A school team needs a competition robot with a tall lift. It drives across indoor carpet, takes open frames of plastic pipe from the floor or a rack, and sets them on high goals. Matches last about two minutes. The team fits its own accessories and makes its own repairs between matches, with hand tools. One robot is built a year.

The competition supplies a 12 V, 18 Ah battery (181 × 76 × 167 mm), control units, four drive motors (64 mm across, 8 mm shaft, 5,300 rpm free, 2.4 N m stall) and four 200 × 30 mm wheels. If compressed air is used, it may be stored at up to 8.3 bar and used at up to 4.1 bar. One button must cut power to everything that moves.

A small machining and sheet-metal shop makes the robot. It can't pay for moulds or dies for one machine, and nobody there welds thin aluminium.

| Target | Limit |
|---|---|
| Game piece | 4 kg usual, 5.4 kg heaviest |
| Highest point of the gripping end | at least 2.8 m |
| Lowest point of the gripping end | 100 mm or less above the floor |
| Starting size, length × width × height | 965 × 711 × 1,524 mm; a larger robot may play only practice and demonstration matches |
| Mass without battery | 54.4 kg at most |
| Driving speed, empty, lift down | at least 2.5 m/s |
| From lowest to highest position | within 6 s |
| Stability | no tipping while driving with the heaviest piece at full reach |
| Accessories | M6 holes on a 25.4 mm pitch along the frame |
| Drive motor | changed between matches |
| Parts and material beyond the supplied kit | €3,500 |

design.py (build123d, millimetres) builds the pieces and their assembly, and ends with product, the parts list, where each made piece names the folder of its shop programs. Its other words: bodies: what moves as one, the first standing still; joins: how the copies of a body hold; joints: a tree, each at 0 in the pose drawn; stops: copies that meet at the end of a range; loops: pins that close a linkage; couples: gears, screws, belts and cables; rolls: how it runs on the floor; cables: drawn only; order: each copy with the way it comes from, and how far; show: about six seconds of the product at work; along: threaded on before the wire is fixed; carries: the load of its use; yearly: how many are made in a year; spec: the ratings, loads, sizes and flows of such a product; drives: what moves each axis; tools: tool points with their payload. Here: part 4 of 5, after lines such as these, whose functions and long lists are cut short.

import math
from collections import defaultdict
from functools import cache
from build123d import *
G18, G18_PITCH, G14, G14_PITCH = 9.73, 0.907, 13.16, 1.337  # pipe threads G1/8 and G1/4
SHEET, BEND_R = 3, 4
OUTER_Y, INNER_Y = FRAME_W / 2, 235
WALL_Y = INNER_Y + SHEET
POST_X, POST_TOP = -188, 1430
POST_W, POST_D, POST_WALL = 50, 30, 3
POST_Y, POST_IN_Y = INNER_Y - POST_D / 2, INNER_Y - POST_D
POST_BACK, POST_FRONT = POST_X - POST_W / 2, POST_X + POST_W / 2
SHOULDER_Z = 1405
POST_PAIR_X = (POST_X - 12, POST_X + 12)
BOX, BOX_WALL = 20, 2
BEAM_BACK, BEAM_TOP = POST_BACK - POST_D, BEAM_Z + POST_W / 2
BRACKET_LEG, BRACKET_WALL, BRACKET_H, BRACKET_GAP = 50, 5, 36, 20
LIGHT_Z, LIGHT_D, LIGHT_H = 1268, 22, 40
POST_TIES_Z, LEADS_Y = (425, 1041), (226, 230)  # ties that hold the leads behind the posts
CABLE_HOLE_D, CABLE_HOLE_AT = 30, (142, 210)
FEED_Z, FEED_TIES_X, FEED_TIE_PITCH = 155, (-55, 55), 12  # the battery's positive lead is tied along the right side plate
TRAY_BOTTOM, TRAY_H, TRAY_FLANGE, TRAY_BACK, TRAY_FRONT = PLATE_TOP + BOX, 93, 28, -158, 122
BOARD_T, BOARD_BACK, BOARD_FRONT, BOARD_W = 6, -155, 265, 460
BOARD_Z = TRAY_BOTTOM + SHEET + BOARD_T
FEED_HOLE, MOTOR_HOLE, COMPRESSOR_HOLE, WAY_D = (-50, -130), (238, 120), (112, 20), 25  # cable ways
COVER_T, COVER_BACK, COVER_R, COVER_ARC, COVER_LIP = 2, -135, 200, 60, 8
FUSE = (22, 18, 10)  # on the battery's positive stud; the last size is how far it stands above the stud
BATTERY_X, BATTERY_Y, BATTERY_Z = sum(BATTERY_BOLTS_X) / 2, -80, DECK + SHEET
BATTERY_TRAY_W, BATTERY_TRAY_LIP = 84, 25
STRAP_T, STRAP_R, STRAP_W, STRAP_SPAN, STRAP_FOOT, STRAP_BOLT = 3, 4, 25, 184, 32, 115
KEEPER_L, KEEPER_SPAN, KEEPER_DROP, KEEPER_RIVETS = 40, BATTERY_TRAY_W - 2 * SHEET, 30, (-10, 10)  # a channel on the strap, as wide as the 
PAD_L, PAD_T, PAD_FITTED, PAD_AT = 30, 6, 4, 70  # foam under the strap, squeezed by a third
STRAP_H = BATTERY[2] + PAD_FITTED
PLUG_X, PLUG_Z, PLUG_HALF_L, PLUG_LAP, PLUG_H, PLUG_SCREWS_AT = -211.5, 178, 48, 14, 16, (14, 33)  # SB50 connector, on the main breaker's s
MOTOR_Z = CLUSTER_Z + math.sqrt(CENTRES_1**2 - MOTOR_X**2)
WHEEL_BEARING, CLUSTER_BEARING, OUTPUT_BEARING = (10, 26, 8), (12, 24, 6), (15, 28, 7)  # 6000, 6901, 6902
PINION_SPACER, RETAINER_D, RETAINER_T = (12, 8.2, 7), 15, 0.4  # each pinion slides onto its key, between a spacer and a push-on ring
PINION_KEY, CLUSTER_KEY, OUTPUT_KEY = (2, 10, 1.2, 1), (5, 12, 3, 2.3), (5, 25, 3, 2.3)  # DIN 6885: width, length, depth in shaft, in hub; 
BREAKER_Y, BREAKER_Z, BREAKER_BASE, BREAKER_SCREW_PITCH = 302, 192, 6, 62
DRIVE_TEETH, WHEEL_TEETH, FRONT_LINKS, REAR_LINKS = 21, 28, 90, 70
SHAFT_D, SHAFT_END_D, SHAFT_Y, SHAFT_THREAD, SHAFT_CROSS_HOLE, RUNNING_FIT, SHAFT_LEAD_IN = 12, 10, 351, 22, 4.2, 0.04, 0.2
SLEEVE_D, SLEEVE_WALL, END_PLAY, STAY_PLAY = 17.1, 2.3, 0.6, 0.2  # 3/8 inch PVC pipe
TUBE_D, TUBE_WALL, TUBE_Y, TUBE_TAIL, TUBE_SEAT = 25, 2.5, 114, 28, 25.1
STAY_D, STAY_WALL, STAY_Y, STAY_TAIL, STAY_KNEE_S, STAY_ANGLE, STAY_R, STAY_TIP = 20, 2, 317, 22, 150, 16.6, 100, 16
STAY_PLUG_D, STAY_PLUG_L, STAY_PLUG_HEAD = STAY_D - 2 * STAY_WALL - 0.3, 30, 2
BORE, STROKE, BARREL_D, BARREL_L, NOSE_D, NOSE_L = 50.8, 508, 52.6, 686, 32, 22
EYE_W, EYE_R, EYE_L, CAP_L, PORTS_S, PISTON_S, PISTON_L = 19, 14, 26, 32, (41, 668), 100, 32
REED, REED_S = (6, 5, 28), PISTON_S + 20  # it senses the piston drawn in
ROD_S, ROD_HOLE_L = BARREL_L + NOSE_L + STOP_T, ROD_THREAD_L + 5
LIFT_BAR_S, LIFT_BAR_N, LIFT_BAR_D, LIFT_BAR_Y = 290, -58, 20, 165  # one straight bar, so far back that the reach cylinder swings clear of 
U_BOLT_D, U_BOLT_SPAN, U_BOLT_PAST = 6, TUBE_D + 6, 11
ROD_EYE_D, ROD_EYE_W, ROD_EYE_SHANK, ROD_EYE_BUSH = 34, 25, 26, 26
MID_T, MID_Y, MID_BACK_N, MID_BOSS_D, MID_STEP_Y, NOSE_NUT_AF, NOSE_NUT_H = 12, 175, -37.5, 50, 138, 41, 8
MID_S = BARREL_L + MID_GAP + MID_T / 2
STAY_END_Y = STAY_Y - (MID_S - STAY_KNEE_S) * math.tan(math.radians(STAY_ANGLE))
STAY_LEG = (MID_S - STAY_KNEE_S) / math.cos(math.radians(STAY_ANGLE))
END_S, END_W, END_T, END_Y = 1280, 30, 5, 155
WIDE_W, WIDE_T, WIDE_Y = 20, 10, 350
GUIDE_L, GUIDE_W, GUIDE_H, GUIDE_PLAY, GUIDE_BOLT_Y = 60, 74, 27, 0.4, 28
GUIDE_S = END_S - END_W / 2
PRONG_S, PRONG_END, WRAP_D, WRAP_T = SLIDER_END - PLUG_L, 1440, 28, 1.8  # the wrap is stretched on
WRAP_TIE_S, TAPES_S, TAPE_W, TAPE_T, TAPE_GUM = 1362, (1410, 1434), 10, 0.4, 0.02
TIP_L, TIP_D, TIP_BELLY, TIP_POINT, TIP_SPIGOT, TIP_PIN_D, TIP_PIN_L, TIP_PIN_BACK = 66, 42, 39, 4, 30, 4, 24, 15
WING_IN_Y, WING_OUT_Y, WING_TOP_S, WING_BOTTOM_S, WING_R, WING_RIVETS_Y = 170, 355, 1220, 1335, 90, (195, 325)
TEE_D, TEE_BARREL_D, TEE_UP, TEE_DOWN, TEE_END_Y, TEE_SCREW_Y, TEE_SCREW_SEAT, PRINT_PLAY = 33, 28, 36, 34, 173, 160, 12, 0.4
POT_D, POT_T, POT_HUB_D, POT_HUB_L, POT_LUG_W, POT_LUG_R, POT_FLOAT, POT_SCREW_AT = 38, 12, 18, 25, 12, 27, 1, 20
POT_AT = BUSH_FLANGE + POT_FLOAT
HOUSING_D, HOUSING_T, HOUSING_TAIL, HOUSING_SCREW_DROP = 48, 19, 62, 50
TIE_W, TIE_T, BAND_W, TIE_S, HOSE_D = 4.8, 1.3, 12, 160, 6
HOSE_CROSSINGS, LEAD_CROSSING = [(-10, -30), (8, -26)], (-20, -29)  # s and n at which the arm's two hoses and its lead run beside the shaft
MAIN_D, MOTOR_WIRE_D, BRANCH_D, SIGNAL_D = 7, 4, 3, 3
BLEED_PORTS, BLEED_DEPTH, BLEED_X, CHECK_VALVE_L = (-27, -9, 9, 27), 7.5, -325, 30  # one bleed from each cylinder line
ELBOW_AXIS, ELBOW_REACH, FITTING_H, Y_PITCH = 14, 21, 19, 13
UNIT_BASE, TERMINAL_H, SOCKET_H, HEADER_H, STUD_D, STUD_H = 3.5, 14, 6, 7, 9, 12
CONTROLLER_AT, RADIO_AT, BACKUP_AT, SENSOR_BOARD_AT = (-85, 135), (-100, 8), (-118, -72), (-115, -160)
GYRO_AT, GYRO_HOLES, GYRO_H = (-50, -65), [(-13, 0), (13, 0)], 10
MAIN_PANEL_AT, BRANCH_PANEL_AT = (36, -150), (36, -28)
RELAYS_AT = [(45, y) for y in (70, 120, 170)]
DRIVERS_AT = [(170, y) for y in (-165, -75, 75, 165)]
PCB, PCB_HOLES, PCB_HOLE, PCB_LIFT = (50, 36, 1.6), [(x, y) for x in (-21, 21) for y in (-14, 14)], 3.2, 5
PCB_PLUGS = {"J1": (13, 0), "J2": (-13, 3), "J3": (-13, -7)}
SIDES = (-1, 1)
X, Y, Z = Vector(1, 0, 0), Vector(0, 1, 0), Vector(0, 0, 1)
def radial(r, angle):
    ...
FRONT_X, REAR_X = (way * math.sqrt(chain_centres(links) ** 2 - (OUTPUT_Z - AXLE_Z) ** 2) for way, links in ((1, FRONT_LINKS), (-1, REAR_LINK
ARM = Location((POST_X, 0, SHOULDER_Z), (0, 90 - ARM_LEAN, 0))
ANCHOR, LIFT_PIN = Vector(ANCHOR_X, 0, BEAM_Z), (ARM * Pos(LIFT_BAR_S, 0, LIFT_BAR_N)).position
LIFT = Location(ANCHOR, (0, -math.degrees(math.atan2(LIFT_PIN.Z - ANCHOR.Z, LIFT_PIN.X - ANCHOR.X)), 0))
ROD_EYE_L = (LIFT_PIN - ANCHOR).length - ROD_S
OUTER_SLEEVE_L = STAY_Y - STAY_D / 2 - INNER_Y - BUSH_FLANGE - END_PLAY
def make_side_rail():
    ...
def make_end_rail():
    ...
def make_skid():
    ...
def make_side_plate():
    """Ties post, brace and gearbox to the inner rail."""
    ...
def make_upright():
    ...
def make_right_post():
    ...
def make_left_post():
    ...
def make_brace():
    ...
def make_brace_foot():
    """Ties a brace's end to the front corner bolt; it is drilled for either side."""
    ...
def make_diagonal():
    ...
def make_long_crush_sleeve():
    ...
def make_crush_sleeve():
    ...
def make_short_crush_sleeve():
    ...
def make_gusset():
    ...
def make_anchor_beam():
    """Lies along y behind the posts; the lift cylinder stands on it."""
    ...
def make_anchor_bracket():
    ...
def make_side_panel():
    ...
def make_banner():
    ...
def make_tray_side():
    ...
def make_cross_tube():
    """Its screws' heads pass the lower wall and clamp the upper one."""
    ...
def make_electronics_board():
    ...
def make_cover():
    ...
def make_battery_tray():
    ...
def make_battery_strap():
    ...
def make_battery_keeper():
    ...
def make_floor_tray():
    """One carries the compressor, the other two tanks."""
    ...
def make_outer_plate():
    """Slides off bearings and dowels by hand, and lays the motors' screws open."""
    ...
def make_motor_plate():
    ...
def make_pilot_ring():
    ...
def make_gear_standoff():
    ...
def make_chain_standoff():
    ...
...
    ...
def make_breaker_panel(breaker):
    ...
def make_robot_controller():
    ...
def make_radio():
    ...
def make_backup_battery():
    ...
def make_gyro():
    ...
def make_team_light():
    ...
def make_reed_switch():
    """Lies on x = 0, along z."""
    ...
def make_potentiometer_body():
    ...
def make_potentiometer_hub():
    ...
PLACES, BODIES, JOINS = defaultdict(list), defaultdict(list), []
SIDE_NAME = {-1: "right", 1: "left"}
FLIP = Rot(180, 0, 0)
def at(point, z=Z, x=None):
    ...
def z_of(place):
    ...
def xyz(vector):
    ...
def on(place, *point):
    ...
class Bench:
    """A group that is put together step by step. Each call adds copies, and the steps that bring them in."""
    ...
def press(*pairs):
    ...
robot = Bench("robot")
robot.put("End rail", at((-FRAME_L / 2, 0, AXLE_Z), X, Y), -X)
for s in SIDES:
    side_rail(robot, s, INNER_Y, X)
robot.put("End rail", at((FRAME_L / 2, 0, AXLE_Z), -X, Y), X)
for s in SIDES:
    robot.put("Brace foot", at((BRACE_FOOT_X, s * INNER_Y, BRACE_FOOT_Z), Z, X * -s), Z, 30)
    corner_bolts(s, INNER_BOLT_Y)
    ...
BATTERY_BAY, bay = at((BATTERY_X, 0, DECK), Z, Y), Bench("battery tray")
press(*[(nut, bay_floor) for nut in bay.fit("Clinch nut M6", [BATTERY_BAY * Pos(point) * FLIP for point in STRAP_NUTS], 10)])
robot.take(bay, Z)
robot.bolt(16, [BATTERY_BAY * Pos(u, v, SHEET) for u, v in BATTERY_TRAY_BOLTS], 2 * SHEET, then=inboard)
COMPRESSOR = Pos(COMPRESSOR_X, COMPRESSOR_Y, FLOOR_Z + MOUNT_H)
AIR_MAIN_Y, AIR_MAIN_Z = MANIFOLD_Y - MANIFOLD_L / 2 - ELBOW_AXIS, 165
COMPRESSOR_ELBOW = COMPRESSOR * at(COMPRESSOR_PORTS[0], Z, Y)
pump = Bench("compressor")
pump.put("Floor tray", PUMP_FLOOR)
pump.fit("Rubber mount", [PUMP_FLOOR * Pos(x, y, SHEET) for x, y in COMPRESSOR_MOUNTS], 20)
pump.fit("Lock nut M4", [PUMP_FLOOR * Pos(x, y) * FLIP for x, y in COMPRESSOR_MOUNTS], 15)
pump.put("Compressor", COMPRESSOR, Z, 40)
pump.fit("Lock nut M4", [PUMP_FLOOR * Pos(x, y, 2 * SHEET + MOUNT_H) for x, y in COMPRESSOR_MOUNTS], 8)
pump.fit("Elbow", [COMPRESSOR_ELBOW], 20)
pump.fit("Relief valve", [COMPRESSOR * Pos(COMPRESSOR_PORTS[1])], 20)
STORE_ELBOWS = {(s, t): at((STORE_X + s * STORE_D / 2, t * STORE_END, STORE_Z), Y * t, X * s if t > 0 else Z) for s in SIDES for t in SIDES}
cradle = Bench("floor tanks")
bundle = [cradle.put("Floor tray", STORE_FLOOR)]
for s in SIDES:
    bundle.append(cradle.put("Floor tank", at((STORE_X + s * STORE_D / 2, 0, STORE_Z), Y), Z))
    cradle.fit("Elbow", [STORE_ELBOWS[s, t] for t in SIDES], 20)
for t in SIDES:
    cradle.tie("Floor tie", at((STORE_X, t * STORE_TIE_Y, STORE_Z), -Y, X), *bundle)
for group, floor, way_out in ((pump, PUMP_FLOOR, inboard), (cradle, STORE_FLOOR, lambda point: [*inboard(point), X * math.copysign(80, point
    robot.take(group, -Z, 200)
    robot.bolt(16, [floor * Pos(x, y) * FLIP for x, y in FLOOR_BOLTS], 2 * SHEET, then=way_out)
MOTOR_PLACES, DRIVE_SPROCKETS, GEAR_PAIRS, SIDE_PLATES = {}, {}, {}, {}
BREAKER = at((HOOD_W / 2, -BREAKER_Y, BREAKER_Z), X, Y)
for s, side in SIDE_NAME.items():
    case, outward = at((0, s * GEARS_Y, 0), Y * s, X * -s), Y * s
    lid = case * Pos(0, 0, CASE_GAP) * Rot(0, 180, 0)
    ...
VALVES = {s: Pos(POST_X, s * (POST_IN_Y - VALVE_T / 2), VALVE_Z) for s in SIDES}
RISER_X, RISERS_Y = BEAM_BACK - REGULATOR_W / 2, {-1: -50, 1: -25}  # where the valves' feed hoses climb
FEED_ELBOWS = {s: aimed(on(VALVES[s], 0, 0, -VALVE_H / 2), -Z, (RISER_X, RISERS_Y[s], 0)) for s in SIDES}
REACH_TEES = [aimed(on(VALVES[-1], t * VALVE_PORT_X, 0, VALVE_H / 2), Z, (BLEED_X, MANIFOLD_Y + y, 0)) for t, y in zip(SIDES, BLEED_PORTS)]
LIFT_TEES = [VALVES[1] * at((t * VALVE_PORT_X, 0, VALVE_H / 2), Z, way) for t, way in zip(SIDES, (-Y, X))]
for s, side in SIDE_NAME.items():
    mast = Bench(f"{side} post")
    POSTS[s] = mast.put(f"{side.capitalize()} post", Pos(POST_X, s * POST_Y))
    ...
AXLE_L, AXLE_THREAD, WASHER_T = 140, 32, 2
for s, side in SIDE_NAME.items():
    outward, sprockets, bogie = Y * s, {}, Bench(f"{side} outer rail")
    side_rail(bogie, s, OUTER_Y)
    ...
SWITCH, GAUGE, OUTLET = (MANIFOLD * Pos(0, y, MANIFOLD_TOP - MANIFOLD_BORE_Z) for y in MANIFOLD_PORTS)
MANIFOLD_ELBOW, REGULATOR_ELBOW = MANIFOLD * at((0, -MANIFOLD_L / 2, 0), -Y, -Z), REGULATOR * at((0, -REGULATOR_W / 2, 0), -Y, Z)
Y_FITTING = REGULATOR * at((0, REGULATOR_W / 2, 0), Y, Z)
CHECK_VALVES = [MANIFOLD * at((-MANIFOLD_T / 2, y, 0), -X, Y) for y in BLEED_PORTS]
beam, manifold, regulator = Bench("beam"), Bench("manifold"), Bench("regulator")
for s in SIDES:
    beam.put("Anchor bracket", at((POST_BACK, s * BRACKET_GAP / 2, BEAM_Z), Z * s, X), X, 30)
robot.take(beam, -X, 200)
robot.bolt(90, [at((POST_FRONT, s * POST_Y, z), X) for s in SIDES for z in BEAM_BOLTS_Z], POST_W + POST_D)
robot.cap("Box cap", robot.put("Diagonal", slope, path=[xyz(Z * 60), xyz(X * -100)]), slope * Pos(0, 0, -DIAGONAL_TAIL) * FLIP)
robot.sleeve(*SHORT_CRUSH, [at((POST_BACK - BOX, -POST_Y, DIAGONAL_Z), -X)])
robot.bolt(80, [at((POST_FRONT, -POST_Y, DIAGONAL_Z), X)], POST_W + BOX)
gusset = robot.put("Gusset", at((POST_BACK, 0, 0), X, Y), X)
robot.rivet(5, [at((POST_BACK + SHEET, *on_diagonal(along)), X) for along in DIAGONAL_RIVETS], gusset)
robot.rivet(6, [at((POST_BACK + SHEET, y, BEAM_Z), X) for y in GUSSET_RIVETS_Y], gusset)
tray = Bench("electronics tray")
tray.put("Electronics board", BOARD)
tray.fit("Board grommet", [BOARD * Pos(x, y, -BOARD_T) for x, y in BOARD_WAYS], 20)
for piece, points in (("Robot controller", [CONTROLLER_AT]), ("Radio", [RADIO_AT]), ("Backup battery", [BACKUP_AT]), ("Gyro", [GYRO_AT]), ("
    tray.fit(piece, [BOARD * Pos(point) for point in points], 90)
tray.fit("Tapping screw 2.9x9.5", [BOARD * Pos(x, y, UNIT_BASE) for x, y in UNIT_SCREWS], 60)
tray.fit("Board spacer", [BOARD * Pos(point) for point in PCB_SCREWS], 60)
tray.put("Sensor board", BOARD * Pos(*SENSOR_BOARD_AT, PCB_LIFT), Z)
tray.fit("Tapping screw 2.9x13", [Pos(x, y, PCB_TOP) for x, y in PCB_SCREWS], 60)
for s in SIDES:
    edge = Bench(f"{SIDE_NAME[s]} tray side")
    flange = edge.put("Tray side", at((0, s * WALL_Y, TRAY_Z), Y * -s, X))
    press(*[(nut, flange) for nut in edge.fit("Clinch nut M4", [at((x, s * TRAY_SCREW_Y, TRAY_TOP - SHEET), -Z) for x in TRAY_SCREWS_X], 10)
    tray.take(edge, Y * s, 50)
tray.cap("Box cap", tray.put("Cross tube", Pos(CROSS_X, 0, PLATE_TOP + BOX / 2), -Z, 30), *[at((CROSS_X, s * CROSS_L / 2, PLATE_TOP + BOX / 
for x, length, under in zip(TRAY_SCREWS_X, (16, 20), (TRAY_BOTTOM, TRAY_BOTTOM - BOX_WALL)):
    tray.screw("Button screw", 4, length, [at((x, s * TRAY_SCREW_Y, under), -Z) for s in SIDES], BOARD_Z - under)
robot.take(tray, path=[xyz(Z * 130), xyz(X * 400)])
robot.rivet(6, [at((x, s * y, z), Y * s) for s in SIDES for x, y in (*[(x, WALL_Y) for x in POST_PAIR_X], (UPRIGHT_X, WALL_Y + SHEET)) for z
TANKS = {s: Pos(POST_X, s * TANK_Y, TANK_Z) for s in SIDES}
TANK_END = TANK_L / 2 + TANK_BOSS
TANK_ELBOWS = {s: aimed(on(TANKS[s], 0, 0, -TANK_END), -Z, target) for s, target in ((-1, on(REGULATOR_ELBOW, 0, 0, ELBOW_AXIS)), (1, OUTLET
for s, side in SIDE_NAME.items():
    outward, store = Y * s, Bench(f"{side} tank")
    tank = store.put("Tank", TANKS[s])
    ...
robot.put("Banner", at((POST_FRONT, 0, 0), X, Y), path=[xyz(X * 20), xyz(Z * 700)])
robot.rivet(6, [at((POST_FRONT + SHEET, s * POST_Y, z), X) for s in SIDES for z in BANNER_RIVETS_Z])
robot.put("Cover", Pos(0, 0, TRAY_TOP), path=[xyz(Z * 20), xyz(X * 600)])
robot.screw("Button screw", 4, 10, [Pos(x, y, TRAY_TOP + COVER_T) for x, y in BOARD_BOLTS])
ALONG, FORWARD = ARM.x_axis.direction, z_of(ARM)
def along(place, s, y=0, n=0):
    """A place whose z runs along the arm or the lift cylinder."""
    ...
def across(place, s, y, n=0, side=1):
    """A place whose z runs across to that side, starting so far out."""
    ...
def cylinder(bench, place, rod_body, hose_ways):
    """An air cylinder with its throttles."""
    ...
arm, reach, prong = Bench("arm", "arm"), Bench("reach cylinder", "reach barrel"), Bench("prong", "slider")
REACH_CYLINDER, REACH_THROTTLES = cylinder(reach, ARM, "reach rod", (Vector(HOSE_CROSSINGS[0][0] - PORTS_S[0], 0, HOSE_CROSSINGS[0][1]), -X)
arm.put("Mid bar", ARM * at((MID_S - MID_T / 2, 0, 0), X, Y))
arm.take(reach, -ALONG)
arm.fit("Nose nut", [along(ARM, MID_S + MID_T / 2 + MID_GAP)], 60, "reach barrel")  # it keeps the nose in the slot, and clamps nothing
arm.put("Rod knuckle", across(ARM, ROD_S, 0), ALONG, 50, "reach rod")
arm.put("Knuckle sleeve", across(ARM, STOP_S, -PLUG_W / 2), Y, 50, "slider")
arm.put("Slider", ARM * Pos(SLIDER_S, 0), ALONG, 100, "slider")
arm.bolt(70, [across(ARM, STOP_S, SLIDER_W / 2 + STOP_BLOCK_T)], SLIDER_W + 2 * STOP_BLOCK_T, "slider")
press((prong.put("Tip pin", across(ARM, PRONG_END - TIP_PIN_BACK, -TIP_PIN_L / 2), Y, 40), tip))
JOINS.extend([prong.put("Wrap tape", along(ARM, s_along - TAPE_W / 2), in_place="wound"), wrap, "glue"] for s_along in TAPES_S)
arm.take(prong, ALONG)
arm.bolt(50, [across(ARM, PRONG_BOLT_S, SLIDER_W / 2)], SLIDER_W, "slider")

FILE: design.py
for s, side in SIDE_NAME.items():
    rail = Bench(f"{side} arm rail", "arm")
    tube = rail.put("Arm rail", ARM * Pos(0, s * TUBE_Y))
    rail.put("Rail block", along(ARM, END_S, s * TUBE_Y) * FLIP, ALONG, 50)
    rail.cap("Rail cap", tube, along(ARM, TUBE_END, s * TUBE_Y))
    if s > 0:
        rail.put("Pivot tee", across(ARM, 0, TUBE_Y), -ALONG)
    else:
        rail.cap("Rail cap", tube, along(ARM, -TUBE_TAIL, s * TUBE_Y) * FLIP)
    arm.take(rail, FORWARD, 80)
GUIDE = ARM * Pos(GUIDE_S + GUIDE_L / 2, 0)
GUIDE_HALVES = [arm.put("Guide half", GUIDE * turn, FORWARD * way, 50) for turn, way in ((Pos(), -1), (FLIP, 1))]
arm.bolt(65, [GUIDE * Pos(x, y, GUIDE_H) for x, y in GUIDE_BOLTS if x > 0], 2 * GUIDE_H)
arm.put("End bar", ARM * Pos(END_S, 0, GUIDE_H), FORWARD, 30)
arm.put("Wide bar", ARM * Pos(END_S, 0, -GUIDE_H - WIDE_T), -FORWARD, 30)
arm.bolt(80, [ARM * Pos(END_S, y, GUIDE_H + END_T) for y in END_BOLTS_Y], END_T + 2 * GUIDE_H + WIDE_T)
WING_BACK = ARM * Pos(END_S, 0, -GUIDE_H - WIDE_T - COVER_T)
for s, turn in zip(SIDES, (Pos(0, 0, COVER_T) * FLIP, Pos())):
    wing = arm.put("Wing", WING_BACK * turn, -FORWARD, 30)
    arm.rivet(WIDE_T + COVER_T, [WING_BACK * Pos(0, s * y) * FLIP for y in WING_RIVETS_Y], wing)

bar = Bench("lift bar", "arm")
bar.put("Lift bar", ARM * at((LIFT_BAR_S, 0, LIFT_BAR_N), Y, Z))
eye = Bench("rod eye", "lift rod")
ROD_EYE = across(LIFT, ROD_S + ROD_EYE_L, 0)
press((eye.put("Rod eye", ROD_EYE), eye.put("Rod eye bush", ROD_EYE * Pos(0, 0, -ROD_EYE_W / 2), z_of(ROD_EYE), 40)))
ram = Bench("lift cylinder", "lift barrel")
LIFT_CYLINDER, LIFT_THROTTLES = cylinder(ram, LIFT, "lift rod", (-Z, -X))
ram.fit("Nose nut", [along(LIFT, BARREL_L)], 70)
LIFT_WASHER = ram.put("Stop washer", along(LIFT, BARREL_L + NOSE_L), LIFT.x_axis.direction, 50, "lift rod")
ram.take(eye, LIFT.x_axis.direction, 50)
bar.take(ram, Y, LIFT_BAR_Y + 50)
bar.fit("Lift sleeve", [across(ARM, LIFT_BAR_S, ROD_EYE_W / 2 + END_PLAY, LIFT_BAR_N, s) for s in SIDES], LIFT_BAR_Y)
bar.fit("Saddle", [ARM * Pos(LIFT_BAR_S, s * TUBE_Y) for s in SIDES], 20)
arm.take(bar, -FORWARD, 60)

U_BOLTS = {"Short U-bolt": (MID_S, MID_BACK_N), "Long U-bolt": (LIFT_BAR_S, LIFT_BAR_N - LIFT_BAR_D / 2)}
for piece, (s_along, back) in U_BOLTS.items():
    arm.fit(piece, [ARM * Pos(s_along, s * TUBE_Y) for s in SIDES], 100)
    arm.fit("Lock nut M6", [ARM * Pos(s_along, y, back) * FLIP for y in U_BOLT_LEGS_Y], U_BOLT_PAST + 2)

# ---- Shoulder
HOUSING = at((POST_X, POST_IN_Y, SHOULDER_Z), -Y, X)
sensor = Bench("angle sensor")
sensor.put("Sensor housing", HOUSING)
POT = sensor.copies("Potentiometer body", [HOUSING * Pos(0, 0, POT_AT)]) + sensor.copies("Potentiometer hub", [HOUSING * Pos(0, 0, POT_AT)], "arm")
sensor.step(POT, Y, 40)
robot.take(sensor, -Y, 50)
robot.fit("Tapping screw 3.5x25", [HOUSING * Pos(x - POST_X, -HOUSING_SCREW_DROP, HOUSING_T) for x in POST_PAIR_X], 30)

robot.take(arm, path=[xyz(X * 15), xyz(Z * 40), xyz(X * 700)])  # the lift cylinder passes in front of the banner
robot.put("Anchor screw", at(ANCHOR - Y * (BRACKET_GAP / 2 + BRACKET_WALL), -Y), -Y, 50)
robot.fit("Lock nut M10", [at(ANCHOR + Y * (BRACKET_GAP / 2 + BRACKET_WALL), Y)], 20)

shoulder_shaft = robot.put("Shoulder shaft", across(ARM, 0, 0), -Y, 2 * SHAFT_Y, "arm")
for piece, s, y in (*[("Inner sleeve", s, EYE_W / 2 + END_PLAY) for s in SIDES], ("Middle sleeve", -1, TUBE_Y + TUBE_D / 2)):
    JOINS.append([robot.put(piece, ARM * at((0, s * y, -SLEEVE_HANG), Y * s, -Z), FORWARD, 40, "arm"), shoulder_shaft, "snap"])
robot.fit("Set screw M3x4", [HOUSING * at(((SHAFT_D - RUNNING_FIT) / 2 + 4, 0, POT_AT + POT_SCREW_AT), X)], 10, "arm")
robot.screw("Button screw", 4, 30, [ARM * at((TEE_SCREW_SEAT, TEE_SCREW_Y, 0), X)], 2 * TEE_SCREW_SEAT, "arm")
for s in SIDES:
    robot.fit("Outer sleeve", [across(ARM, 0, STAY_Y - STAY_D / 2 - OUTER_SLEEVE_L, side=s)], 150, "arm")
    stay, place = Bench(f"{SIDE_NAME[s]} stay", "arm"), ARM * Pos(0, s * STAY_Y) * (FLIP if s > 0 else Pos())
    stay.cap("Stay cap", stay.put("Stay", place), place * at((-STAY_TAIL, 0, 0), -X))
    stay.fit("Stay plug", [place * at(X * STAY_KNEE_S + radial(STAY_LEG + STAY_TIP, STAY_ANGLE), radial(1, STAY_ANGLE), Z)], STAY_PLUG_L + 2)
    robot.take(stay, Y * s, 60)
    robot.fit("Washer M10", [across(ARM, 0, SHAFT_SHOULDER, side=s)], 30, "arm")
    robot.fit("Lock nut M10", [across(ARM, 0, SHAFT_SHOULDER + WASHER_T, side=s)], 30, "arm")
    robot.bolt(60, [ARM * Pos(MID_S, s * STAY_END_Y, STAY_D / 2)], STAY_D / 2 - MID_BACK_N, "arm")

# ---- Battery
BATTERY_PLACE, PLUG = at((BATTERY_X, BATTERY_Y, BATTERY_Z), Z, -Y), at((PLUG_X, -POST_IN_Y, PLUG_Z), Y, X)
MATED = PLUG * Pos(0, 0, PLUG_H / 2)
robot.step(robot.copies("Battery socket", [MATED]) + robot.copies("Battery plug", [MATED * Rot(0, 180, 0)]), Y, 50)  # only the socket is screwed down; the plug stays on the battery's leads
robot.fit("Tapping screw 3.5x25", [PLUG * Pos(x, 0, PLUG_H) for x in PLUG_SCREWS_AT], 30)
for x in FEED_TIES_X:
    robot.tie("Feed tie", at((x, -WALL_Y, FEED_Z), X, -Z), SIDE_PLATES[-1])
OUT_OF_BAY = [xyz(Z * BATTERY_TRAY_LIP), xyz(X * -200)]
battery = robot.put("Battery", BATTERY_PLACE, path=OUT_OF_BAY)
for piece, point in zip(("Terminal boot", "Terminal fuse"), BATTERY_POSTS):
    robot.cap(piece, battery, BATTERY_PLACE * Pos(point))
holder = Bench("battery strap")
strap = holder.put("Battery strap", BATTERY_PLACE)
keeper = holder.put("Battery keeper", BATTERY_PLACE * Pos(0, 0, STRAP_H + STRAP_T + SHEET) * FLIP, Z, 40)
holder.rivet(6, [BATTERY_PLACE * Pos(x, 0, STRAP_H) * FLIP for x in KEEPER_RIVETS], strap, keeper)
JOINS.extend([holder.put("Battery pad", BATTERY_PLACE * Pos(s * PAD_AT, 0, STRAP_H), -Z, 20), strap, "glue"] for s in SIDES)
robot.take(holder, path=OUT_OF_BAY)
robot.fit("Wing screw", [BATTERY_PLACE * Pos(s * STRAP_BOLT, 0, STRAP_T) * Rot(0, 0, 90) for s in SIDES], 15)


if __name__ == "__main__":
    assembly = Compound(children=[
        *[place * make_end_rail() for place in PLACES["End rail"]],  # End rail
        *[place * make_side_rail() for place in PLACES["Side rail"]],  # Side rail
        *[place * make_battery_tray() for place in PLACES["Battery tray"]],  # Battery tray
        *[place * make_floor_tray() for place in PLACES["Floor tray"]],  # Floor tray
        *[place * make_motor_plate() for place in PLACES["Motor plate"]],  # Motor plate
        *[place * make_outer_plate() for place in PLACES["Outer plate"]],  # Outer plate
        *[place * make_motor_pinion() for place in PLACES["Motor pinion"]],  # Motor pinion
        *[place * make_output_shaft() for place in PLACES["Output shaft"]],  # Output shaft
        *[place * make_cluster_shaft() for place in PLACES["Cluster shaft"]],  # Cluster shaft
        *[place * make_first_gear() for place in PLACES["First gear"]],  # First gear
        *[place * make_output_gear() for place in PLACES["Output gear"]],  # Output gear
        *[place * make_gear_standoff() for place in PLACES["Gear standoff"]],  # Gear standoff
        *[place * make_gearbox_foot() for place in PLACES["Gearbox foot"]],  # Gearbox foot
        *[place * make_chain_standoff() for place in PLACES["Chain standoff"]],  # Chain standoff
        *[place * make_side_plate() for place in PLACES["Side plate"]],  # Side plate
        *[place * make_upright() for place in PLACES["Upright"]],  # Upright
        *[place * make_gearbox_hood() for place in PLACES["Gearbox hood"]],  # Gearbox hood
        *[place * make_right_post() for place in PLACES["Right post"]],  # Right post
        *[place * make_crush_sleeve() for place in PLACES["Crush sleeve"]],  # Crush sleeve
        *[place * make_long_crush_sleeve() for place in PLACES["Long crush sleeve"]],  # Long crush sleeve
        *[place * make_left_post() for place in PLACES["Left post"]],  # Left post
        *[place * make_bearing_spacer() for place in PLACES["Bearing spacer"]],  # Bearing spacer
        *[place * make_front_hub() for place in PLACES["Front hub"]],  # Front hub
        *[place * make_inner_spacer() for place in PLACES["Inner spacer"]],  # Inner spacer
        *[place * make_outer_spacer() for place in PLACES["Outer spacer"]],  # Outer spacer
        *[place * make_front_guard() for place in PLACES["Front guard"]],  # Front guard
        *[place * make_rear_hub() for place in PLACES["Rear hub"]],  # Rear hub
        *[place * make_rear_guard() for place in PLACES["Rear guard"]],  # Rear guard
        *[place * make_anchor_beam() for place in PLACES["Anchor beam"]],  # Anchor beam
        *[place * make_anchor_bracket() for place in PLACES["Anchor bracket"]],  # Anchor bracket
        *[place * make_manifold() for place in PLACES["Manifold"]],  # Manifold
        *[place * make_diagonal() for place in PLACES["Diagonal"]],  # Diagonal
        *[place * make_short_crush_sleeve() for place in PLACES["Short crush sleeve"]],  # Short crush sleeve
        *[place * make_gusset() for place in PLACES["Gusset"]],  # Gusset
        *[place * make_electronics_board() for place in PLACES["Electronics board"]],  # Electronics board
        *[place * make_sensor_board() for place in PLACES["Sensor board"]],  # Sensor board
        *[place * make_tray_side() for place in PLACES["Tray side"]],  # Tray side
        *[place * make_cross_tube() for place in PLACES["Cross tube"]],  # Cross tube
        *[place * make_side_panel() for place in PLACES["Side panel"]],  # Side panel
        *[place * make_brace() for place in PLACES["Brace"]],  # Brace
        *[place * make_banner() for place in PLACES["Banner"]],  # Banner
        *[place * make_cover() for place in PLACES["Cover"]],  # Cover
        *[place * make_mid_bar() for place in PLACES["Mid bar"]],  # Mid bar
        *[place * make_stop_washer() for place in PLACES["Stop washer"]],  # Stop washer
        *[place * make_rod_knuckle() for place in PLACES["Rod knuckle"]],  # Rod knuckle
        *[place * make_knuckle_sleeve() for place in PLACES["Knuckle sleeve"]],  # Knuckle sleeve
        *[place * make_slider() for place in PLACES["Slider"]],  # Slider
        *[place * make_stop_block() for place in PLACES["Stop block"]],  # Stop block
        *[place * make_prong_tube() for place in PLACES["Prong tube"]],  # Prong tube
        *[place * make_prong_tip() for place in PLACES["Prong tip"]],  # Prong tip
        *[place * make_prong_wrap() for place in PLACES["Prong wrap"]],  # Prong wrap
        *[place * make_prong_plug() for place in PLACES["Prong plug"]],  # Prong plug
        *[place * make_arm_rail() for place in PLACES["Arm rail"]],  # Arm rail
        *[place * make_rail_block() for place in PLACES["Rail block"]],  # Rail block
        *[place * make_inner_sleeve() for place in PLACES["Inner sleeve"]],  # Inner sleeve
        *[place * make_pivot_tee() for place in PLACES["Pivot tee"]],  # Pivot tee
        *[place * make_guide_half() for place in PLACES["Guide half"]],  # Guide half
        *[place * make_end_bar() for place in PLACES["End bar"]],  # End bar
        *[place * make_wide_bar() for place in PLACES["Wide bar"]],  # Wide bar
        *[place * make_wing() for place in PLACES["Wing"]],  # Wing
        *[place * make_lift_bar() for place in PLACES["Lift bar"]],  # Lift bar
        *[place * make_rod_eye() for place in PLACES["Rod eye"]],  # Rod eye
        *[place * make_lift_sleeve() for place in PLACES["Lift sleeve"]],  # Lift sleeve
        *[place * make_saddle() for place in PLACES["Saddle"]],  # Saddle
        *[place * make_sensor_housing() for place in PLACES["Sensor housing"]],  # Sensor housing
        *[place * make_middle_sleeve() for place in PLACES["Middle sleeve"]],  # Middle sleeve
        *[place * make_shoulder_shaft() for place in PLACES["Shoulder shaft"]],  # Shoulder shaft
        *[place * make_outer_sleeve() for place in PLACES["Outer sleeve"]],  # Outer sleeve
        *[place * make_stay() for place in PLACES["Stay"]],  # Stay
        *[place * make_stay_plug() for place in PLACES["Stay plug"]],  # Stay plug
        *[place * make_battery_strap() for place in PLACES["Battery strap"]],  # Battery strap
        *[place * make_battery_keeper() for place in PLACES["Battery keeper"]],  # Battery keeper
        *[place * make_skid() for place in PLACES["Skid"]],  # Skid
        *[place * make_brace_foot() for place in PLACES["Brace foot"]],  # Brace foot
        *[place * make_pilot_ring() for place in PLACES["Pilot ring"]],  # Pilot ring
        *[place * make_rubber_mount() for place in PLACES["Rubber mount"]],  # Rubber mount
        *[place * make_compressor() for place in PLACES["Compressor"]],  # Compressor
        *[place * make_elbow() for place in PLACES["Elbow"]],  # Elbow
        *[place * make_relief_valve() for place in PLACES["Relief valve"]],  # Relief valve
        *[place * make_floor_tank() for place in PLACES["Floor tank"]],  # Floor tank
        *[place * make_store_tie() for place in PLACES["Floor tie"]],  # Floor tie
        *[place * make_motor_case() for place in PLACES["Motor case"]],  # Motor case
        *[place * make_motor_shaft() for place in PLACES["Motor shaft"]],  # Motor shaft
        *[place * make_key(PINION_KEY) for place in PLACES["Key 2x10"]],  # Key 2x10
        *[place * make_key(CLUSTER_KEY) for place in PLACES["Key 5x12"]],  # Key 5x12
        *[place * make_key(OUTPUT_KEY) for place in PLACES["Key 5x25"]],  # Key 5x25
        *[place * make_ring(*PINION_SPACER) for place in PLACES["Pinion spacer"]],  # Pinion spacer
        *[place * make_retaining_ring() for place in PLACES["Retaining ring"]],  # Retaining ring
        *[place * make_drive_sprocket() for place in PLACES["Drive sprocket"]],  # Drive sprocket
        *[place * make_blind_rivet(6) for place in PLACES["Rivet for 6 mm"]],  # Rivet for 6 mm
        *[place * make_main_breaker() for place in PLACES["Main breaker"]],  # Main breaker
        *[place * make_terminal_boot() for place in PLACES["Terminal boot"]],  # Terminal boot
        *[place * make_terminal_fuse() for place in PLACES["Terminal fuse"]],  # Terminal fuse
        *[place * make_grommet(CABLE_HOLE_D, SHEET, 3) for place in PLACES["Plate grommet"]],  # Plate grommet
        *[place * make_end_cap(POST_W, POST_WALL, POST_D) for place in PLACES["Post cap"]],  # Post cap
        *[place * make_flanged_bush() for place in PLACES["Shoulder bush"]],  # Shoulder bush
        *[place * make_valve() for place in PLACES["Valve"]],  # Valve
        *[place * make_fitting() for place in PLACES["Straight fitting"]],  # Straight fitting
        *[place * make_tee_fitting() for place in PLACES["Tee fitting"]],  # Tee fitting
        *[place * make_fitting(CHECK_VALVE_L) for place in PLACES["Check valve"]],  # Check valve
        *[place * make_wheel_centre() for place in PLACES["Wheel centre"]],  # Wheel centre
        *[place * make_tyre() for place in PLACES["Tyre"]],  # Tyre
        *[place * make_wheel_sprocket() for place in PLACES["Wheel sprocket"]],  # Wheel sprocket
        *[place * make_hex_bolt(10, AXLE_L) for place in PLACES["Axle bolt"]],  # Axle bolt
        *[place * make_chain(FRONT_LINKS, FRONT_X) for place in PLACES["Front chain"]],  # Front chain
        *[place * make_chain(REAR_LINKS, REAR_X) for place in PLACES["Rear chain"]],  # Rear chain
        *[place * make_pressure_switch() for place in PLACES["Pressure switch"]],  # Pressure switch
        *[place * make_gauge() for place in PLACES["Gauge"]],  # Gauge
        *[place * make_vent_valve() for place in PLACES["Vent valve"]],  # Vent valve
        *[place * make_regulator() for place in PLACES["Regulator"]],  # Regulator
        *[place * make_y_fitting() for place in PLACES["Y fitting"]],  # Y fitting
        *[place * make_end_cap(BOX, BOX_WALL, BOX) for place in PLACES["Box cap"]],  # Box cap
        *[place * make_blind_rivet(5) for place in PLACES["Rivet for 5 mm"]],  # Rivet for 5 mm
        *[place * make_grommet(WAY_D, BOARD_T, 0.8) for place in PLACES["Board grommet"]],  # Board grommet
        *[place * make_robot_controller() for place in PLACES["Robot controller"]],  # Robot controller
        *[place * make_radio() for place in PLACES["Radio"]],  # Radio
        *[place * make_backup_battery() for place in PLACES["Backup battery"]],  # Backup battery
        *[place * make_gyro() for place in PLACES["Gyro"]],  # Gyro
        *[place * make_breaker_panel((34, 12, 20)) for place in PLACES["Main breaker panel"]],  # Main breaker panel
        *[place * make_breaker_panel((20, 7, 20)) for place in PLACES["Branch breaker panel"]],  # Branch breaker panel
        *[place * make_relay() for place in PLACES["Relay"]],  # Relay
        *[place * make_speed_controller() for place in PLACES["Speed controller"]],  # Speed controller
        *[place * make_ring(6, PCB_HOLE, PCB_LIFT) for place in PLACES["Board spacer"]],  # Board spacer
        *[place * make_tank() for place in PLACES["Tank"]],  # Tank
        *[place * make_tank_tie() for place in PLACES["Tank tie"]],  # Tank tie
        *[place * make_team_light() for place in PLACES["Team light"]],  # Team light
        *[place * make_light_tie() for place in PLACES["Light tie"]],  # Light tie
        *[place * make_post_tie() for place in PLACES["Lead tie"]],  # Lead tie
        *[place * make_post_tie(hoses=True) for place in PLACES["Hose tie"]],  # Hose tie
        *[place * make_ring(17, 6.4, SHEET) for place in PLACES["Thick washer"]],  # Thick washer
        *[place * make_cylinder_body() for place in PLACES["Cylinder body"]],  # Cylinder body
        *[place * make_cylinder_rod() for place in PLACES["Cylinder rod"]],  # Cylinder rod
        *[place * make_elbow(G14, 17, throttle=True) for place in PLACES["Throttle elbow"]],  # Throttle elbow
        *[place * make_nose_nut() for place in PLACES["Nose nut"]],  # Nose nut
        *[place * make_end_cap(TUBE_D, TUBE_WALL) for place in PLACES["Rail cap"]],  # Rail cap
        *[place * make_blind_rivet(12) for place in PLACES["Rivet for 12 mm"]],  # Rivet for 12 mm
        *[place * make_ring(ROD_EYE_BUSH, LIFT_BAR_D, ROD_EYE_W) for place in PLACES["Rod eye bush"]],  # Rod eye bush
        *[place * make_u_bolt(U_BOLT_PAST - MID_BACK_N) for place in PLACES["Short U-bolt"]],  # Short U-bolt
        *[place * make_u_bolt(U_BOLT_PAST - LIFT_BAR_N + LIFT_BAR_D / 2) for place in PLACES["Long U-bolt"]],  # Long U-bolt
        *[place * make_barrel_tie(TIE_W) for place in PLACES["Barrel tie"]],  # Barrel tie
        *[place * make_barrel_tie(BAND_W) for place in PLACES["Barrel band"]],  # Barrel band
        *[place * make_switch_tie() for place in PLACES["Switch tie"]],  # Switch tie
        *[place * make_reed_switch() for place in PLACES["Reed switch"]],  # Reed switch
        *[place * make_wrap_tie() for place in PLACES["Wrap tie"]],  # Wrap tie
        *[place * make_ring(WRAP_D + 2 * TAPE_T, WRAP_D + 2 * TAPE_GUM, TAPE_W) for place in PLACES["Wrap tape"]],  # Wrap tape
        *[place * make_potentiometer_body() for place in PLACES["Potentiometer body"]],  # Potentiometer body
        *[place * make_potentiometer_hub() for place in PLACES["Potentiometer hub"]],  # Potentiometer hub
        *[place * make_shoulder_screw() for place in PLACES["Anchor screw"]],  # Anchor screw
        *[place * make_end_cap(STAY_D, STAY_WALL) for place in PLACES["Stay cap"]],  # Stay cap
        *[place * make_battery_plug() for place in PLACES["Battery socket"]],  # Battery socket
        *[place * make_battery_plug() for place in PLACES["Battery plug"]],  # Battery plug
        *[place * make_battery() for place in PLACES["Battery"]],  # Battery
        *[place * make_battery_pad() for place in PLACES["Battery pad"]],  # Battery pad
        *[place * make_feed_tie() for place in PLACES["Feed tie"]],  # Feed tie
        *[place * make_wing_screw(6, 12) for place in PLACES["Wing screw"]],  # Wing screw
        *[place * make_inner_ring(WHEEL_BEARING) for place in PLACES["Bearing 6000 inner ring"]],  # Bearing 6000 inner ring
        *[place * make_outer_ring(WHEEL_BEARING) for place in PLACES["Bearing 6000 outer ring"]],  # Bearing 6000 outer ring
        *[place * make_inner_ring(CLUSTER_BEARING) for place in PLACES["Bearing 6901 inner ring"]],  # Bearing 6901 inner ring
        *[place * make_outer_ring(CLUSTER_BEARING) for place in PLACES["Bearing 6901 outer ring"]],  # Bearing 6901 outer ring
        *[place * make_inner_ring(OUTPUT_BEARING) for place in PLACES["Bearing 6902 inner ring"]],  # Bearing 6902 inner ring
        *[place * make_outer_ring(OUTPUT_BEARING) for place in PLACES["Bearing 6902 outer ring"]],  # Bearing 6902 outer ring
        *[place * make_hex_bolt(6, 16) for place in PLACES["Bolt M6x16"]],  # Bolt M6x16
        *[place * make_hex_bolt(6, 20) for place in PLACES["Bolt M6x20"]],  # Bolt M6x20
        *[place * make_hex_bolt(6, 25) for place in PLACES["Bolt M6x25"]],  # Bolt M6x25
        *[place * make_hex_bolt(6, 35) for place in PLACES["Bolt M6x35"]],  # Bolt M6x35
        *[place * make_hex_bolt(6, 45) for place in PLACES["Bolt M6x45"]],  # Bolt M6x45
        *[place * make_hex_bolt(6, 50) for place in PLACES["Bolt M6x50"]],  # Bolt M6x50
        *[place * make_hex_bolt(6, 60) for place in PLACES["Bolt M6x60"]],  # Bolt M6x60
        *[place * make_hex_bolt(6, 65) for place in PLACES["Bolt M6x65"]],  # Bolt M6x65
        *[place * make_hex_bolt(6, 70) for place in PLACES["Bolt M6x70"]],  # Bolt M6x70
        *[place * make_hex_bolt(6, 80) for place in PLACES["Bolt M6x80"]],  # Bolt M6x80
        *[place * make_hex_bolt(6, 90) for place in PLACES["Bolt M6x90"]],  # Bolt M6x90
        *[place * make_button_screw(4, 10) for place in PLACES["Button screw M4x10"]],  # Button screw M4x10
        *[place * make_button_screw(4, 12) for place in PLACES["Button screw M4x12"]],  # Button screw M4x12
        *[place * make_button_screw(4, 16) for place in PLACES["Button screw M4x16"]],  # Button screw M4x16
        *[place * make_button_screw(4, 20) for place in PLACES["Button screw M4x20"]],  # Button screw M4x20
        *[place * make_button_screw(4, 30) for place in PLACES["Button screw M4x30"]],  # Button screw M4x30
        *[place * make_button_screw(5, 16) for place in PLACES["Button screw M5x16"]],  # Button screw M5x16
        *[place * make_cap_screw(5, 45) for place in PLACES["Cap screw M5x45"]],  # Cap screw M5x45
        *[place * make_cap_screw(5, 60) for place in PLACES["Cap screw M5x60"]],  # Cap screw M5x60
        *[place * make_clinch_nut(4) for place in PLACES["Clinch nut M4"]],  # Clinch nut M4
        *[place * make_clinch_nut(6) for place in PLACES["Clinch nut M6"]],  # Clinch nut M6
        *[place * make_lock_nut(10) for place in PLACES["Lock nut M10"]],  # Lock nut M10
        *[place * make_lock_nut(4) for place in PLACES["Lock nut M4"]],  # Lock nut M4
        *[place * make_lock_nut(6) for place in PLACES["Lock nut M6"]],  # Lock nut M6
        *[place * make_set_screw(3, 4) for place in PLACES["Set screw M3x4"]],  # Set screw M3x4
        *[place * make_set_screw(5, 10) for place in PLACES["Set screw M5x10"]],  # Set screw M5x10
        *[place * make_tapping_screw(2.9, 13) for place in PLACES["Tapping screw 2.9x13"]],  # Tapping screw 2.9x13
        *[place * make_tapping_screw(2.9, 9.5) for place in PLACES["Tapping screw 2.9x9.5"]],  # Tapping screw 2.9x9.5
        *[place * make_tapping_screw(3.5, 25) for place in PLACES["Tapping screw 3.5x25"]],  # Tapping screw 3.5x25
        *[place * make_pin(TIP_PIN_D, TIP_PIN_L) for place in PLACES["Tip pin"]],  # Tip pin
        *[place * make_ring(20, 10.5, WASHER_T) for place in PLACES["Washer M10"]],  # Washer M10
    ])


# ======== Wires and hoses

RED, BLACK, WHITE = "#c0281e plastic", "black plastic", "white plastic"
SLEEVED = "#9aa2a8 plastic"  # the main breaker's leads wear a grey sleeve against chafing
CABLES = []


def lead(d, finish, *corners, bend=5):
    """A cable along straight runs, rounded to so many diameters. A corner is a point of the frame, or a body and a point; where the body changes, that bend flexes."""
    bodies, points = zip(*[(c[0], Vector(c[1])) if isinstance(tuple(c)[0], str) else ("frame", Vector(c)) for c in corners])
    runs = [b - a for a, b in zip(points, points[1:])]
    room = [run.length - 1 if k in (0, len(runs) - 1) else run.length / 2 - 0.5 for k, run in enumerate(runs)]
    through = [[bodies[0], xyz(points[0]), xyz(runs[0].normalized())]]
    for k, (into, out) in enumerate(zip(runs, runs[1:])):
        back = min(bend * d * math.tan(math.radians(into.get_angle(out)) / 2), room[k], room[k + 1])
        through += [[body, xyz(points[k + 1] + run.normalized() * way * back), xyz(run.normalized())] for body, run, way in ((bodies[k], into, -1), (bodies[k + 1], out, 1))]
    CABLES.append({"d": d, "finish": finish, "through": through + [[bodies[-1], xyz(points[-1]), xyz(runs[-1].normalized())]]})


def level(point, z):
    return Vector(*tuple(point)[:2], z)


def terminal(unit_at, point, height=TERMINAL_H):
    return Vector(unit_at[0] + point[0], unit_at[1] + point[1], BOARD_Z + height)


def socket(point):
    return terminal(CONTROLLER_AT, point, CONTROLLER_H + SOCKET_H)


def arch(d, finish, a, b, top):
    lead(d, finish, a, level(a, top), level(b, top), b, bend=7)


def mouth(elbow):
    return on(elbow, ELBOW_REACH - HOSE_IN, 0, ELBOW_AXIS)


def before(elbow, distance):
    return on(elbow, distance, 0, ELBOW_AXIS)


def hose(*corners, bend=5):
    lead(HOSE_D, "black rubber", *corners, bend=bend)


HOSE_IN, ARCH_Z, UNDER_Z, BEHIND_X = 6, 326, 190, POST_BACK - 6

# ---- Battery to the breaker panels. The 0.75 m ahead of the main breaker is fused at the battery and sleeved, and keeps clear of the negative lead and of the tanks
STUDS = [on(BREAKER, *point) for point in BREAKER_STUDS]

for s, finish, pole, near, far, feed in zip(SIDES, (SLEEVED, BLACK), BATTERY_POSTS[::-1], PLUG_ENDS[1::-1], PLUG_ENDS[:1:-1], PANEL_IN):
    start, near, far, feed = on(BATTERY_PLACE, *pole) + Z * (FUSE[2] if s < 0 else 0), on(PLUG, *near), on(PLUG, *far), terminal(MAIN_PANEL_AT, feed)
    over = start.Z + 28
    turn, hole = near - X * (34 - 6 * s), Vector(*FEED_HOLE) + Y * 5 * s
    lead(MAIN_D, finish, start, level(start, over), *[Vector(turn.X + 12, BATTERY_Y - 45, over)] * (s > 0), level(turn, over), turn, near, bend=4)
    inbound = [level(hole, MOTOR_Z), level(hole, ARCH_Z - 10), level(feed, ARCH_Z - 10), feed]
    if s < 0:
        x, (low, high) = CABLE_HOLE_AT[0], (CABLE_HOLE_AT[1] + 4 * t for t in SIDES)
        tied = [Vector(tie_x + 35 * t, MAIN_D / 2 + 0.2 - INNER_Y, FEED_Z) for tie_x, t in zip(FEED_TIES_X, SIDES)]
        lead(MAIN_D, finish, far, far + X * 32, *tied, Vector(x, -180, FEED_Z), Vector(x, -180, low), Vector(x, -WALL_Y - 20, low), Vector(x, -BREAKER_Y, STUDS[0].Z + 8), STUDS[0], bend=4)
        lead(MAIN_D, finish, STUDS[1], Vector(x, -BREAKER_Y, high), Vector(x, -WALL_Y + 20, high), Vector(x, hole.Y, MOTOR_Z), *inbound, bend=4)
    else:
        lead(MAIN_D, finish, far, far + X * 40, Vector(far.X + 60, hole.Y, MOTOR_Z), *inbound, bend=4)
    arch(MAIN_D, (RED, BLACK)[s > 0], feed, terminal(BRANCH_PANEL_AT, PANEL_IN[s > 0]), ARCH_Z + 6 * s)

# ---- Speed controllers and motors
for k, driver in enumerate(DRIVERS_AT):
    s, t = SIDES[k // 2], SIDES[k % 2]
    for pole, finish in enumerate((RED, BLACK)):
        arch(MOTOR_WIRE_D, finish, terminal(MAIN_PANEL_AT, PANEL_OUT[2 * k + pole]), terminal(driver, DRIVER_IN[pole]), ARCH_Z - 10 + 6 * k)
        start, end = terminal(driver, DRIVER_OUT[pole]), on(MOTOR_PLACES[s, k % 2 + 1], *MOTOR_TERMINALS[pole])
        hole = Vector(MOTOR_HOLE[0] + 4 * SIDES[pole], s * MOTOR_HOLE[1] + 4 * t)
        lead(MOTOR_WIRE_D, finish, start, level(start, 305), level(hole, 305), level(hole, end.Z), Vector(end.X, hole.Y, end.Z), end)
    arch(SIGNAL_D, WHITE, socket(CONTROLLER_PWM[k]), terminal(driver, DRIVER_SIGNAL), ARCH_Z + 16)

# ---- Controller, relays, compressor and valves
for pole, finish in enumerate((RED, BLACK)):
    arch(BRANCH_D, finish, terminal(BRANCH_PANEL_AT, PANEL_OUT[pole]), socket(CONTROLLER_POWER[pole]), ARCH_Z)
    for k, relay in enumerate(RELAYS_AT):
        arch(BRANCH_D, finish, terminal(BRANCH_PANEL_AT, PANEL_OUT[2 * k + 2 + pole]), terminal(relay, RELAY_IN[pole]), ARCH_Z - 8 + 4 * k)
    start, hole, end = terminal(RELAYS_AT[0], RELAY_OUT[pole]), Vector(*COMPRESSOR_HOLE) + X * 4 * SIDES[pole], on(COMPRESSOR, *COMPRESSOR_LEADS[pole])
    lead(BRANCH_D, finish, start, level(start, 305), level(hole, 305), level(hole, UNDER_Z), level(end + Y * 50, UNDER_Z), end + Y * 50, end)
for s, relay in zip(SIDES, RELAYS_AT[1:]):
    for k, (finish, point) in enumerate(zip((RED, RED, BLACK), (*RELAY_OUT, RELAY_IN[1]))):
        start, end = terminal(relay, point), on(VALVES[s], *VALVE_LEADS[k])
        riser = Vector(COVER_BACK - 10 - 6 * k, end.Y)
        lead(BRANCH_D, finish, start, level(start, ARCH_Z + 10), level(riser, ARCH_Z + 10), level(riser, end.Z - 80), end - Z * 30, end)
for k, relay in enumerate(RELAYS_AT):
    arch(SIGNAL_D, WHITE, socket(CONTROLLER_RELAY[k]), terminal(relay, RELAY_SIGNAL), ARCH_Z)
arch(MOTOR_WIRE_D, WHITE, socket(CONTROLLER_RADIO), terminal(RADIO_AT, RADIO_PLUG, RADIO_H + SOCKET_H), ARCH_Z)
arch(SIGNAL_D, WHITE, socket(CONTROLLER_GYRO), terminal(GYRO_AT, (0, 0), GYRO_H + SOCKET_H), ARCH_Z)
for s, finish in zip(SIDES, (RED, BLACK)):
    arch(2, finish, socket(CONTROLLER_BACKUP) + X * 2 * s, terminal(BACKUP_AT, BACKUP_PLUG, BACKUP_H + SOCKET_H) + X * 2 * s, ARCH_Z)

# ---- Sensors and lights
HEADERS = {name: terminal(SENSOR_BOARD_AT, point, PCB_LIFT + PCB[2] + HEADER_H) for name, point in PCB_PLUGS.items()}
start, end = socket(CONTROLLER_ANALOG), HEADERS["J1"]
lead(SIGNAL_D, WHITE, start, level(start, ARCH_Z + 4), Vector(start.X - 12, RADIO_AT[1] - 20, ARCH_Z + 4), level(end, ARCH_Z + 4), end)
start, end = HEADERS["J3"], on(SWITCH, *SWITCH_TOP)
lead(SIGNAL_D, BLACK, start, level(start, 310), Vector(TRAY_BACK + 8, end.Y, 310), Vector(TRAY_BACK + 8, end.Y, end.Z + 30), end + Z * 30, end)


def up_post(start, side, lane):
    """The way from the board, round the beam's end, and up behind a post through both its ties."""
    wide, tied = side * (WALL_Y + 3 + 5 * lane), Vector(POST_BACK - LEAD_ROOM / 2, side * LEADS_Y[lane])
    low = [start, level(start, 320), Vector(POST_X + 20, side * 150, 320), Vector(BEHIND_X - 10, side * 150, 285), Vector(BEHIND_X - 10, wide, 285), Vector(BEHIND_X - 10, wide, BEAM_TOP + 5)]
    return [*low, level(tied, POST_TIES_Z[0] - 15), level(tied, POST_TIES_Z[1] + 15), Vector(BEHIND_X, wide, POST_TIES_Z[1] + 80)]


end = on(HOUSING, -POT_LUG_R, 0, POT_AT + POT_T / 2)
lead(SIGNAL_D, BLACK, *up_post(HEADERS["J2"], 1, 0), level(end - X * 25, LIGHT_Z + 60), end - X * 25, end)
*climb, last = up_post(socket(CONTROLLER_DIGITAL), -1, 0)
crossing = [("reach barrel", on(ARM, LEAD_CROSSING[0], y, LEAD_CROSSING[1])) for y in (20 - POST_IN_Y, 0)]
lead(SIGNAL_D, BLACK, *climb, last, level(last, LIGHT_Z - 40), Vector(last.X, 20 - POST_IN_Y, LIGHT_Z + 20), *crossing, ("reach barrel", on(ARM, REED_S - REED[2] / 2, 0, LEAD_CROSSING[1])), bend=10)
for s, point in zip(SIDES, CONTROLLER_LIGHTS):
    end = Vector(POST_X - 12, s * (INNER_Y + LIGHT_D / 2), LIGHT_Z - LIGHT_H / 2)
    lead(SIGNAL_D, BLACK, *up_post(socket(point), s, 1), Vector(BEHIND_X, end.Y, end.Z - 70), end - Z * 25, end)

# ---- Air: supply
start, end = mouth(COMPRESSOR_ELBOW), mouth(STORE_ELBOWS[1, 1])
lead(HOSE_D, WHITE, start, start + Y * 60, Vector(start.X - 100, AIR_MAIN_Y, AIR_MAIN_Z), end + X * 70, end)  # PTFE, which bears the heat of the head; the metal tanks cool the air
arch(HOSE_D, "black rubber", *[mouth(STORE_ELBOWS[s, -1]) for s in SIDES], AIR_MAIN_Z + 5)
start, end = mouth(STORE_ELBOWS[-1, 1]), mouth(MANIFOLD_ELBOW)
hose(start, start - X * 50, level(end, AIR_MAIN_Z), end)
start, end = on(OUTLET, 0, 0, FITTING_H - HOSE_IN), mouth(TANK_ELBOWS[1])
hose(start, level(start, end.Z), end)
start, end = (on(TANKS[s], 0, 0, TANK_END + FITTING_H - HOSE_IN) for s in SIDES)
hose(start, start + Z * 36, end + Z * 36, end)
start, end = mouth(TANK_ELBOWS[-1]), mouth(REGULATOR_ELBOW)
hose(start, level(end, start.Z), end)
for s in SIDES:
    start, end = on(Y_FITTING, -s * Y_PITCH / 2, 0, FITTING_H), mouth(FEED_ELBOWS[s])
    hose(start, Vector(RISER_X, RISERS_Y[s], start.Z), Vector(RISER_X, RISERS_Y[s], end.Z), end)

# ---- Air: to the cylinders. Each hose crosses its joint in a free bend close to the axis, so it needs no more length as the arm rises.
start = mouth(LIFT_TEES[1])
hose(start, start + X * 65, Vector(-95, 130, 500), Vector(-60, 60, 395), ("lift barrel", before(LIFT_THROTTLES[0], 80)), ("lift barrel", mouth(LIFT_THROTTLES[0])), bend=7)
start, turn = mouth(LIFT_TEES[0]), before(LIFT_THROTTLES[1], PORTS_S[1] - 85)
hose(start, Vector(start.X, -130, start.Z), Vector(start.X, -130, turn.Z), ("lift barrel", turn), ("lift barrel", mouth(LIFT_THROTTLES[1])), bend=7)

ON_ARM = (
    [on(ARM, HOSE_CROSSINGS[0][0], -BARREL_D / 2 - ELBOW_AXIS, HOSE_CROSSINGS[0][1]), mouth(REACH_THROTTLES[0])],
    [on(ARM, HOSE_CROSSINGS[1][0], -70, HOSE_CROSSINGS[1][1]), on(ARM, 75, -68, -20), on(ARM, TIE_S - 40, -HOSE_Y, 0), on(ARM, PORTS_S[1] - 150, -HOSE_Y, 0), before(REACH_THROTTLES[1], 60), mouth(REACH_THROTTLES[1])],
)
for fitting, (s, n), rest in zip(REACH_TEES, HOSE_CROSSINGS, ON_ARM):
    start = on(fitting, 0, 0, TEE_H - HOSE_IN)
    tied = [Vector(start.X, HOSE_ROOM / 2 - POST_IN_Y, POST_TIES_Z[1] + 35 * t) for t in SIDES]
    hose(start, start + Z * 60, *tied, level(start, LIGHT_Z - 90), level(start, LIGHT_Z - 30), *[("reach barrel", point) for point in (on(ARM, s, start.Y, n), *rest)], bend=10)

# ---- Air: the bleeds. The store's pressure keeps their check valves shut; the vent valve empties the cylinders through them and their throttles.
BLEEDS = [*[[mouth(tee)] for tee in REACH_TEES], *[[on(tee, 0, 0, TEE_H + rise) for rise in (-HOSE_IN, 35)] for tee in reversed(LIFT_TEES)]]
for valve, way_out in zip(CHECK_VALVES, BLEEDS):
    end = on(valve, 0, 0, CHECK_VALVE_L - HOSE_IN)
    hose(*way_out, Vector(BLEED_X, end.Y, way_out[-1].Z), Vector(BLEED_X, end.Y, end.Z), end, bend=7)


# ======== The product

SHEET_AL, BAR_AL, TUBE_AL, GEAR_STEEL = "aluminium 5052-H32", "aluminium 6061-T6", "aluminium 6063-T6", "case-hardening steel 16MnCr5"
MADE = [
    (SHEET_AL, "aluminium", ["Side rail", "End rail", "Side plate", "Gusset", "Tray side", "Battery tray", "Battery strap", "Battery keeper", "Floor tray", "Gearbox hood", "Front guard", "Rear guard"]),
    (BAR_AL, "aluminium", ["Upright", "Brace foot", "Anchor bracket", "Motor plate", "Pilot ring", "Gear standoff", "Chain standoff", "Gearbox foot", "Front hub", "Rear hub", "Outer spacer", "Inner spacer", "Bearing spacer", "Saddle", "Rod eye", "Mid bar", "End bar", "Wide bar", "Rail block", "Rod knuckle", "Stop block", "Stay plug", "Prong plug", "Manifold", "Right post", "Left post", "Long crush sleeve", "Crush sleeve", "Short crush sleeve", "Anchor beam", "Arm rail", "Slider", "Prong tube"]),
    (TUBE_AL, "aluminium", ["Brace", "Diagonal", "Cross tube", "Stay", "Lift sleeve"]),
    (BAR_AL, "#3a3436 anodised aluminium", ["Outer plate"]),
    (GEAR_STEEL, "steel", ["Motor pinion", "First gear", "Output gear", "Cluster shaft"]),
    ("steel C45", "steel", ["Output shaft", "Shoulder shaft", "Lift bar", "Knuckle sleeve"]),
    ("ABS", "#14161e plastic", ["Side panel", "Banner"]),
    ("PC", "clear", ["Electronics board", "Cover", "Wing"]),
    ("PVC", WHITE, ["Outer sleeve", "Middle sleeve", "Inner sleeve"]),
    ("acetal (POM)", BLACK, ["Guide half", "Prong tip", "Skid"]),
    ("rubber", "black rubber", ["Stop washer", "Prong wrap"]),
    ("PA12", WHITE, ["Pivot tee"]),
    ("PA12", RED, ["Sensor housing"]),
    ("FR4", "green", ["Sensor board"]),
]


def thread(male, d, pitch, start, way, length):
    return {"male": male, "d": d, "pitch": pitch, "from": xyz(start), "to": xyz(Vector(start) + way * length)}


def ports(*mouths, depth=8):
    return [thread(False, G18, G18_PITCH, point, way, depth) for point, way in mouths]


def bought(name, material, finish, grams, *threads):
    return {"bought": name, "material": material, "finish": finish, "grams": grams, **({"threads": list(threads)} if threads else {})}


G18_STUD = thread(True, G18, G18_PITCH, (0, 0, 0), -Z, 6)
MOTOR, CYLINDER = "DC motor 12 V 337 W, 64 mm CIM frame, 5300 rpm, 2.4 N m stall", "round air cylinder 50.8 x 508, double acting, rear pivot, adjustable air cushions, magnetic piston, 836 N at 4.1 bar"
WHEEL, POT_NAME = "kit wheel 200 x 30, rubber on nylon, 6 holes on 47.6", "hollow-shaft potentiometer 10 k, 12 mm bore, set-screw hub"
CONNECTOR = "two-pole battery connector pair SB50, 120 A"
STANDARDS = {"Bolt": "ISO4017", "Button screw": "ISO7380", "Cap screw": "ISO4762", "Set screw": "ISO4026", "Lock nut": "ISO10511", "Clinch nut": "CLINCH", "Washer": "ISO7089", "Tapping screw": "TAPPING"}

PIECES = {name: {"folder": name.lower().replace(" ", "_"), "material": material, "finish": finish} for material, finish, names in MADE for name in names}
PIECES |= {name: {"bought": name.replace(kind, standard)} for name in PLACES for kind, standard in STANDARDS.items() if name.startswith(kind)}
PIECES |= {f"Bearing {number} {ring} ring": {"bought": f"BEARING {number}"} for number in (6000, 6901, 6902) for ring in ("inner", "outer")}
PIECES |= {f"Key {w}x{length}": bought(f"parallel key DIN6885 A {w} x {w} x {length}, steel C45", "steel C45", "steel", round(w * w * length * 0.007, 1)) for w, length, _, _ in (PINION_KEY, CLUSTER_KEY, OUTPUT_KEY)}
PIECES |= {f"Rivet for {grip} mm": bought(f"dome-head blind rivet 4.8, aluminium, for a grip of {grip}", "aluminium", "aluminium", 1.2) | {"set": True} for grip in (5, 6, WIDE_T + COVER_T)}
PIECES |= {name: bought(f"U-bolt M6 for 25 mm tube, {U_BOLT_PAST - back:.0f} mm legs", "mild steel", "zinc steel", round(13 - 0.44 * back), *[thread(True, 6, 1, (0, s * U_BOLT_SPAN / 2, back - U_BOLT_PAST), Z, 22) for s in SIDES]) for name, (_, back) in U_BOLTS.items()}
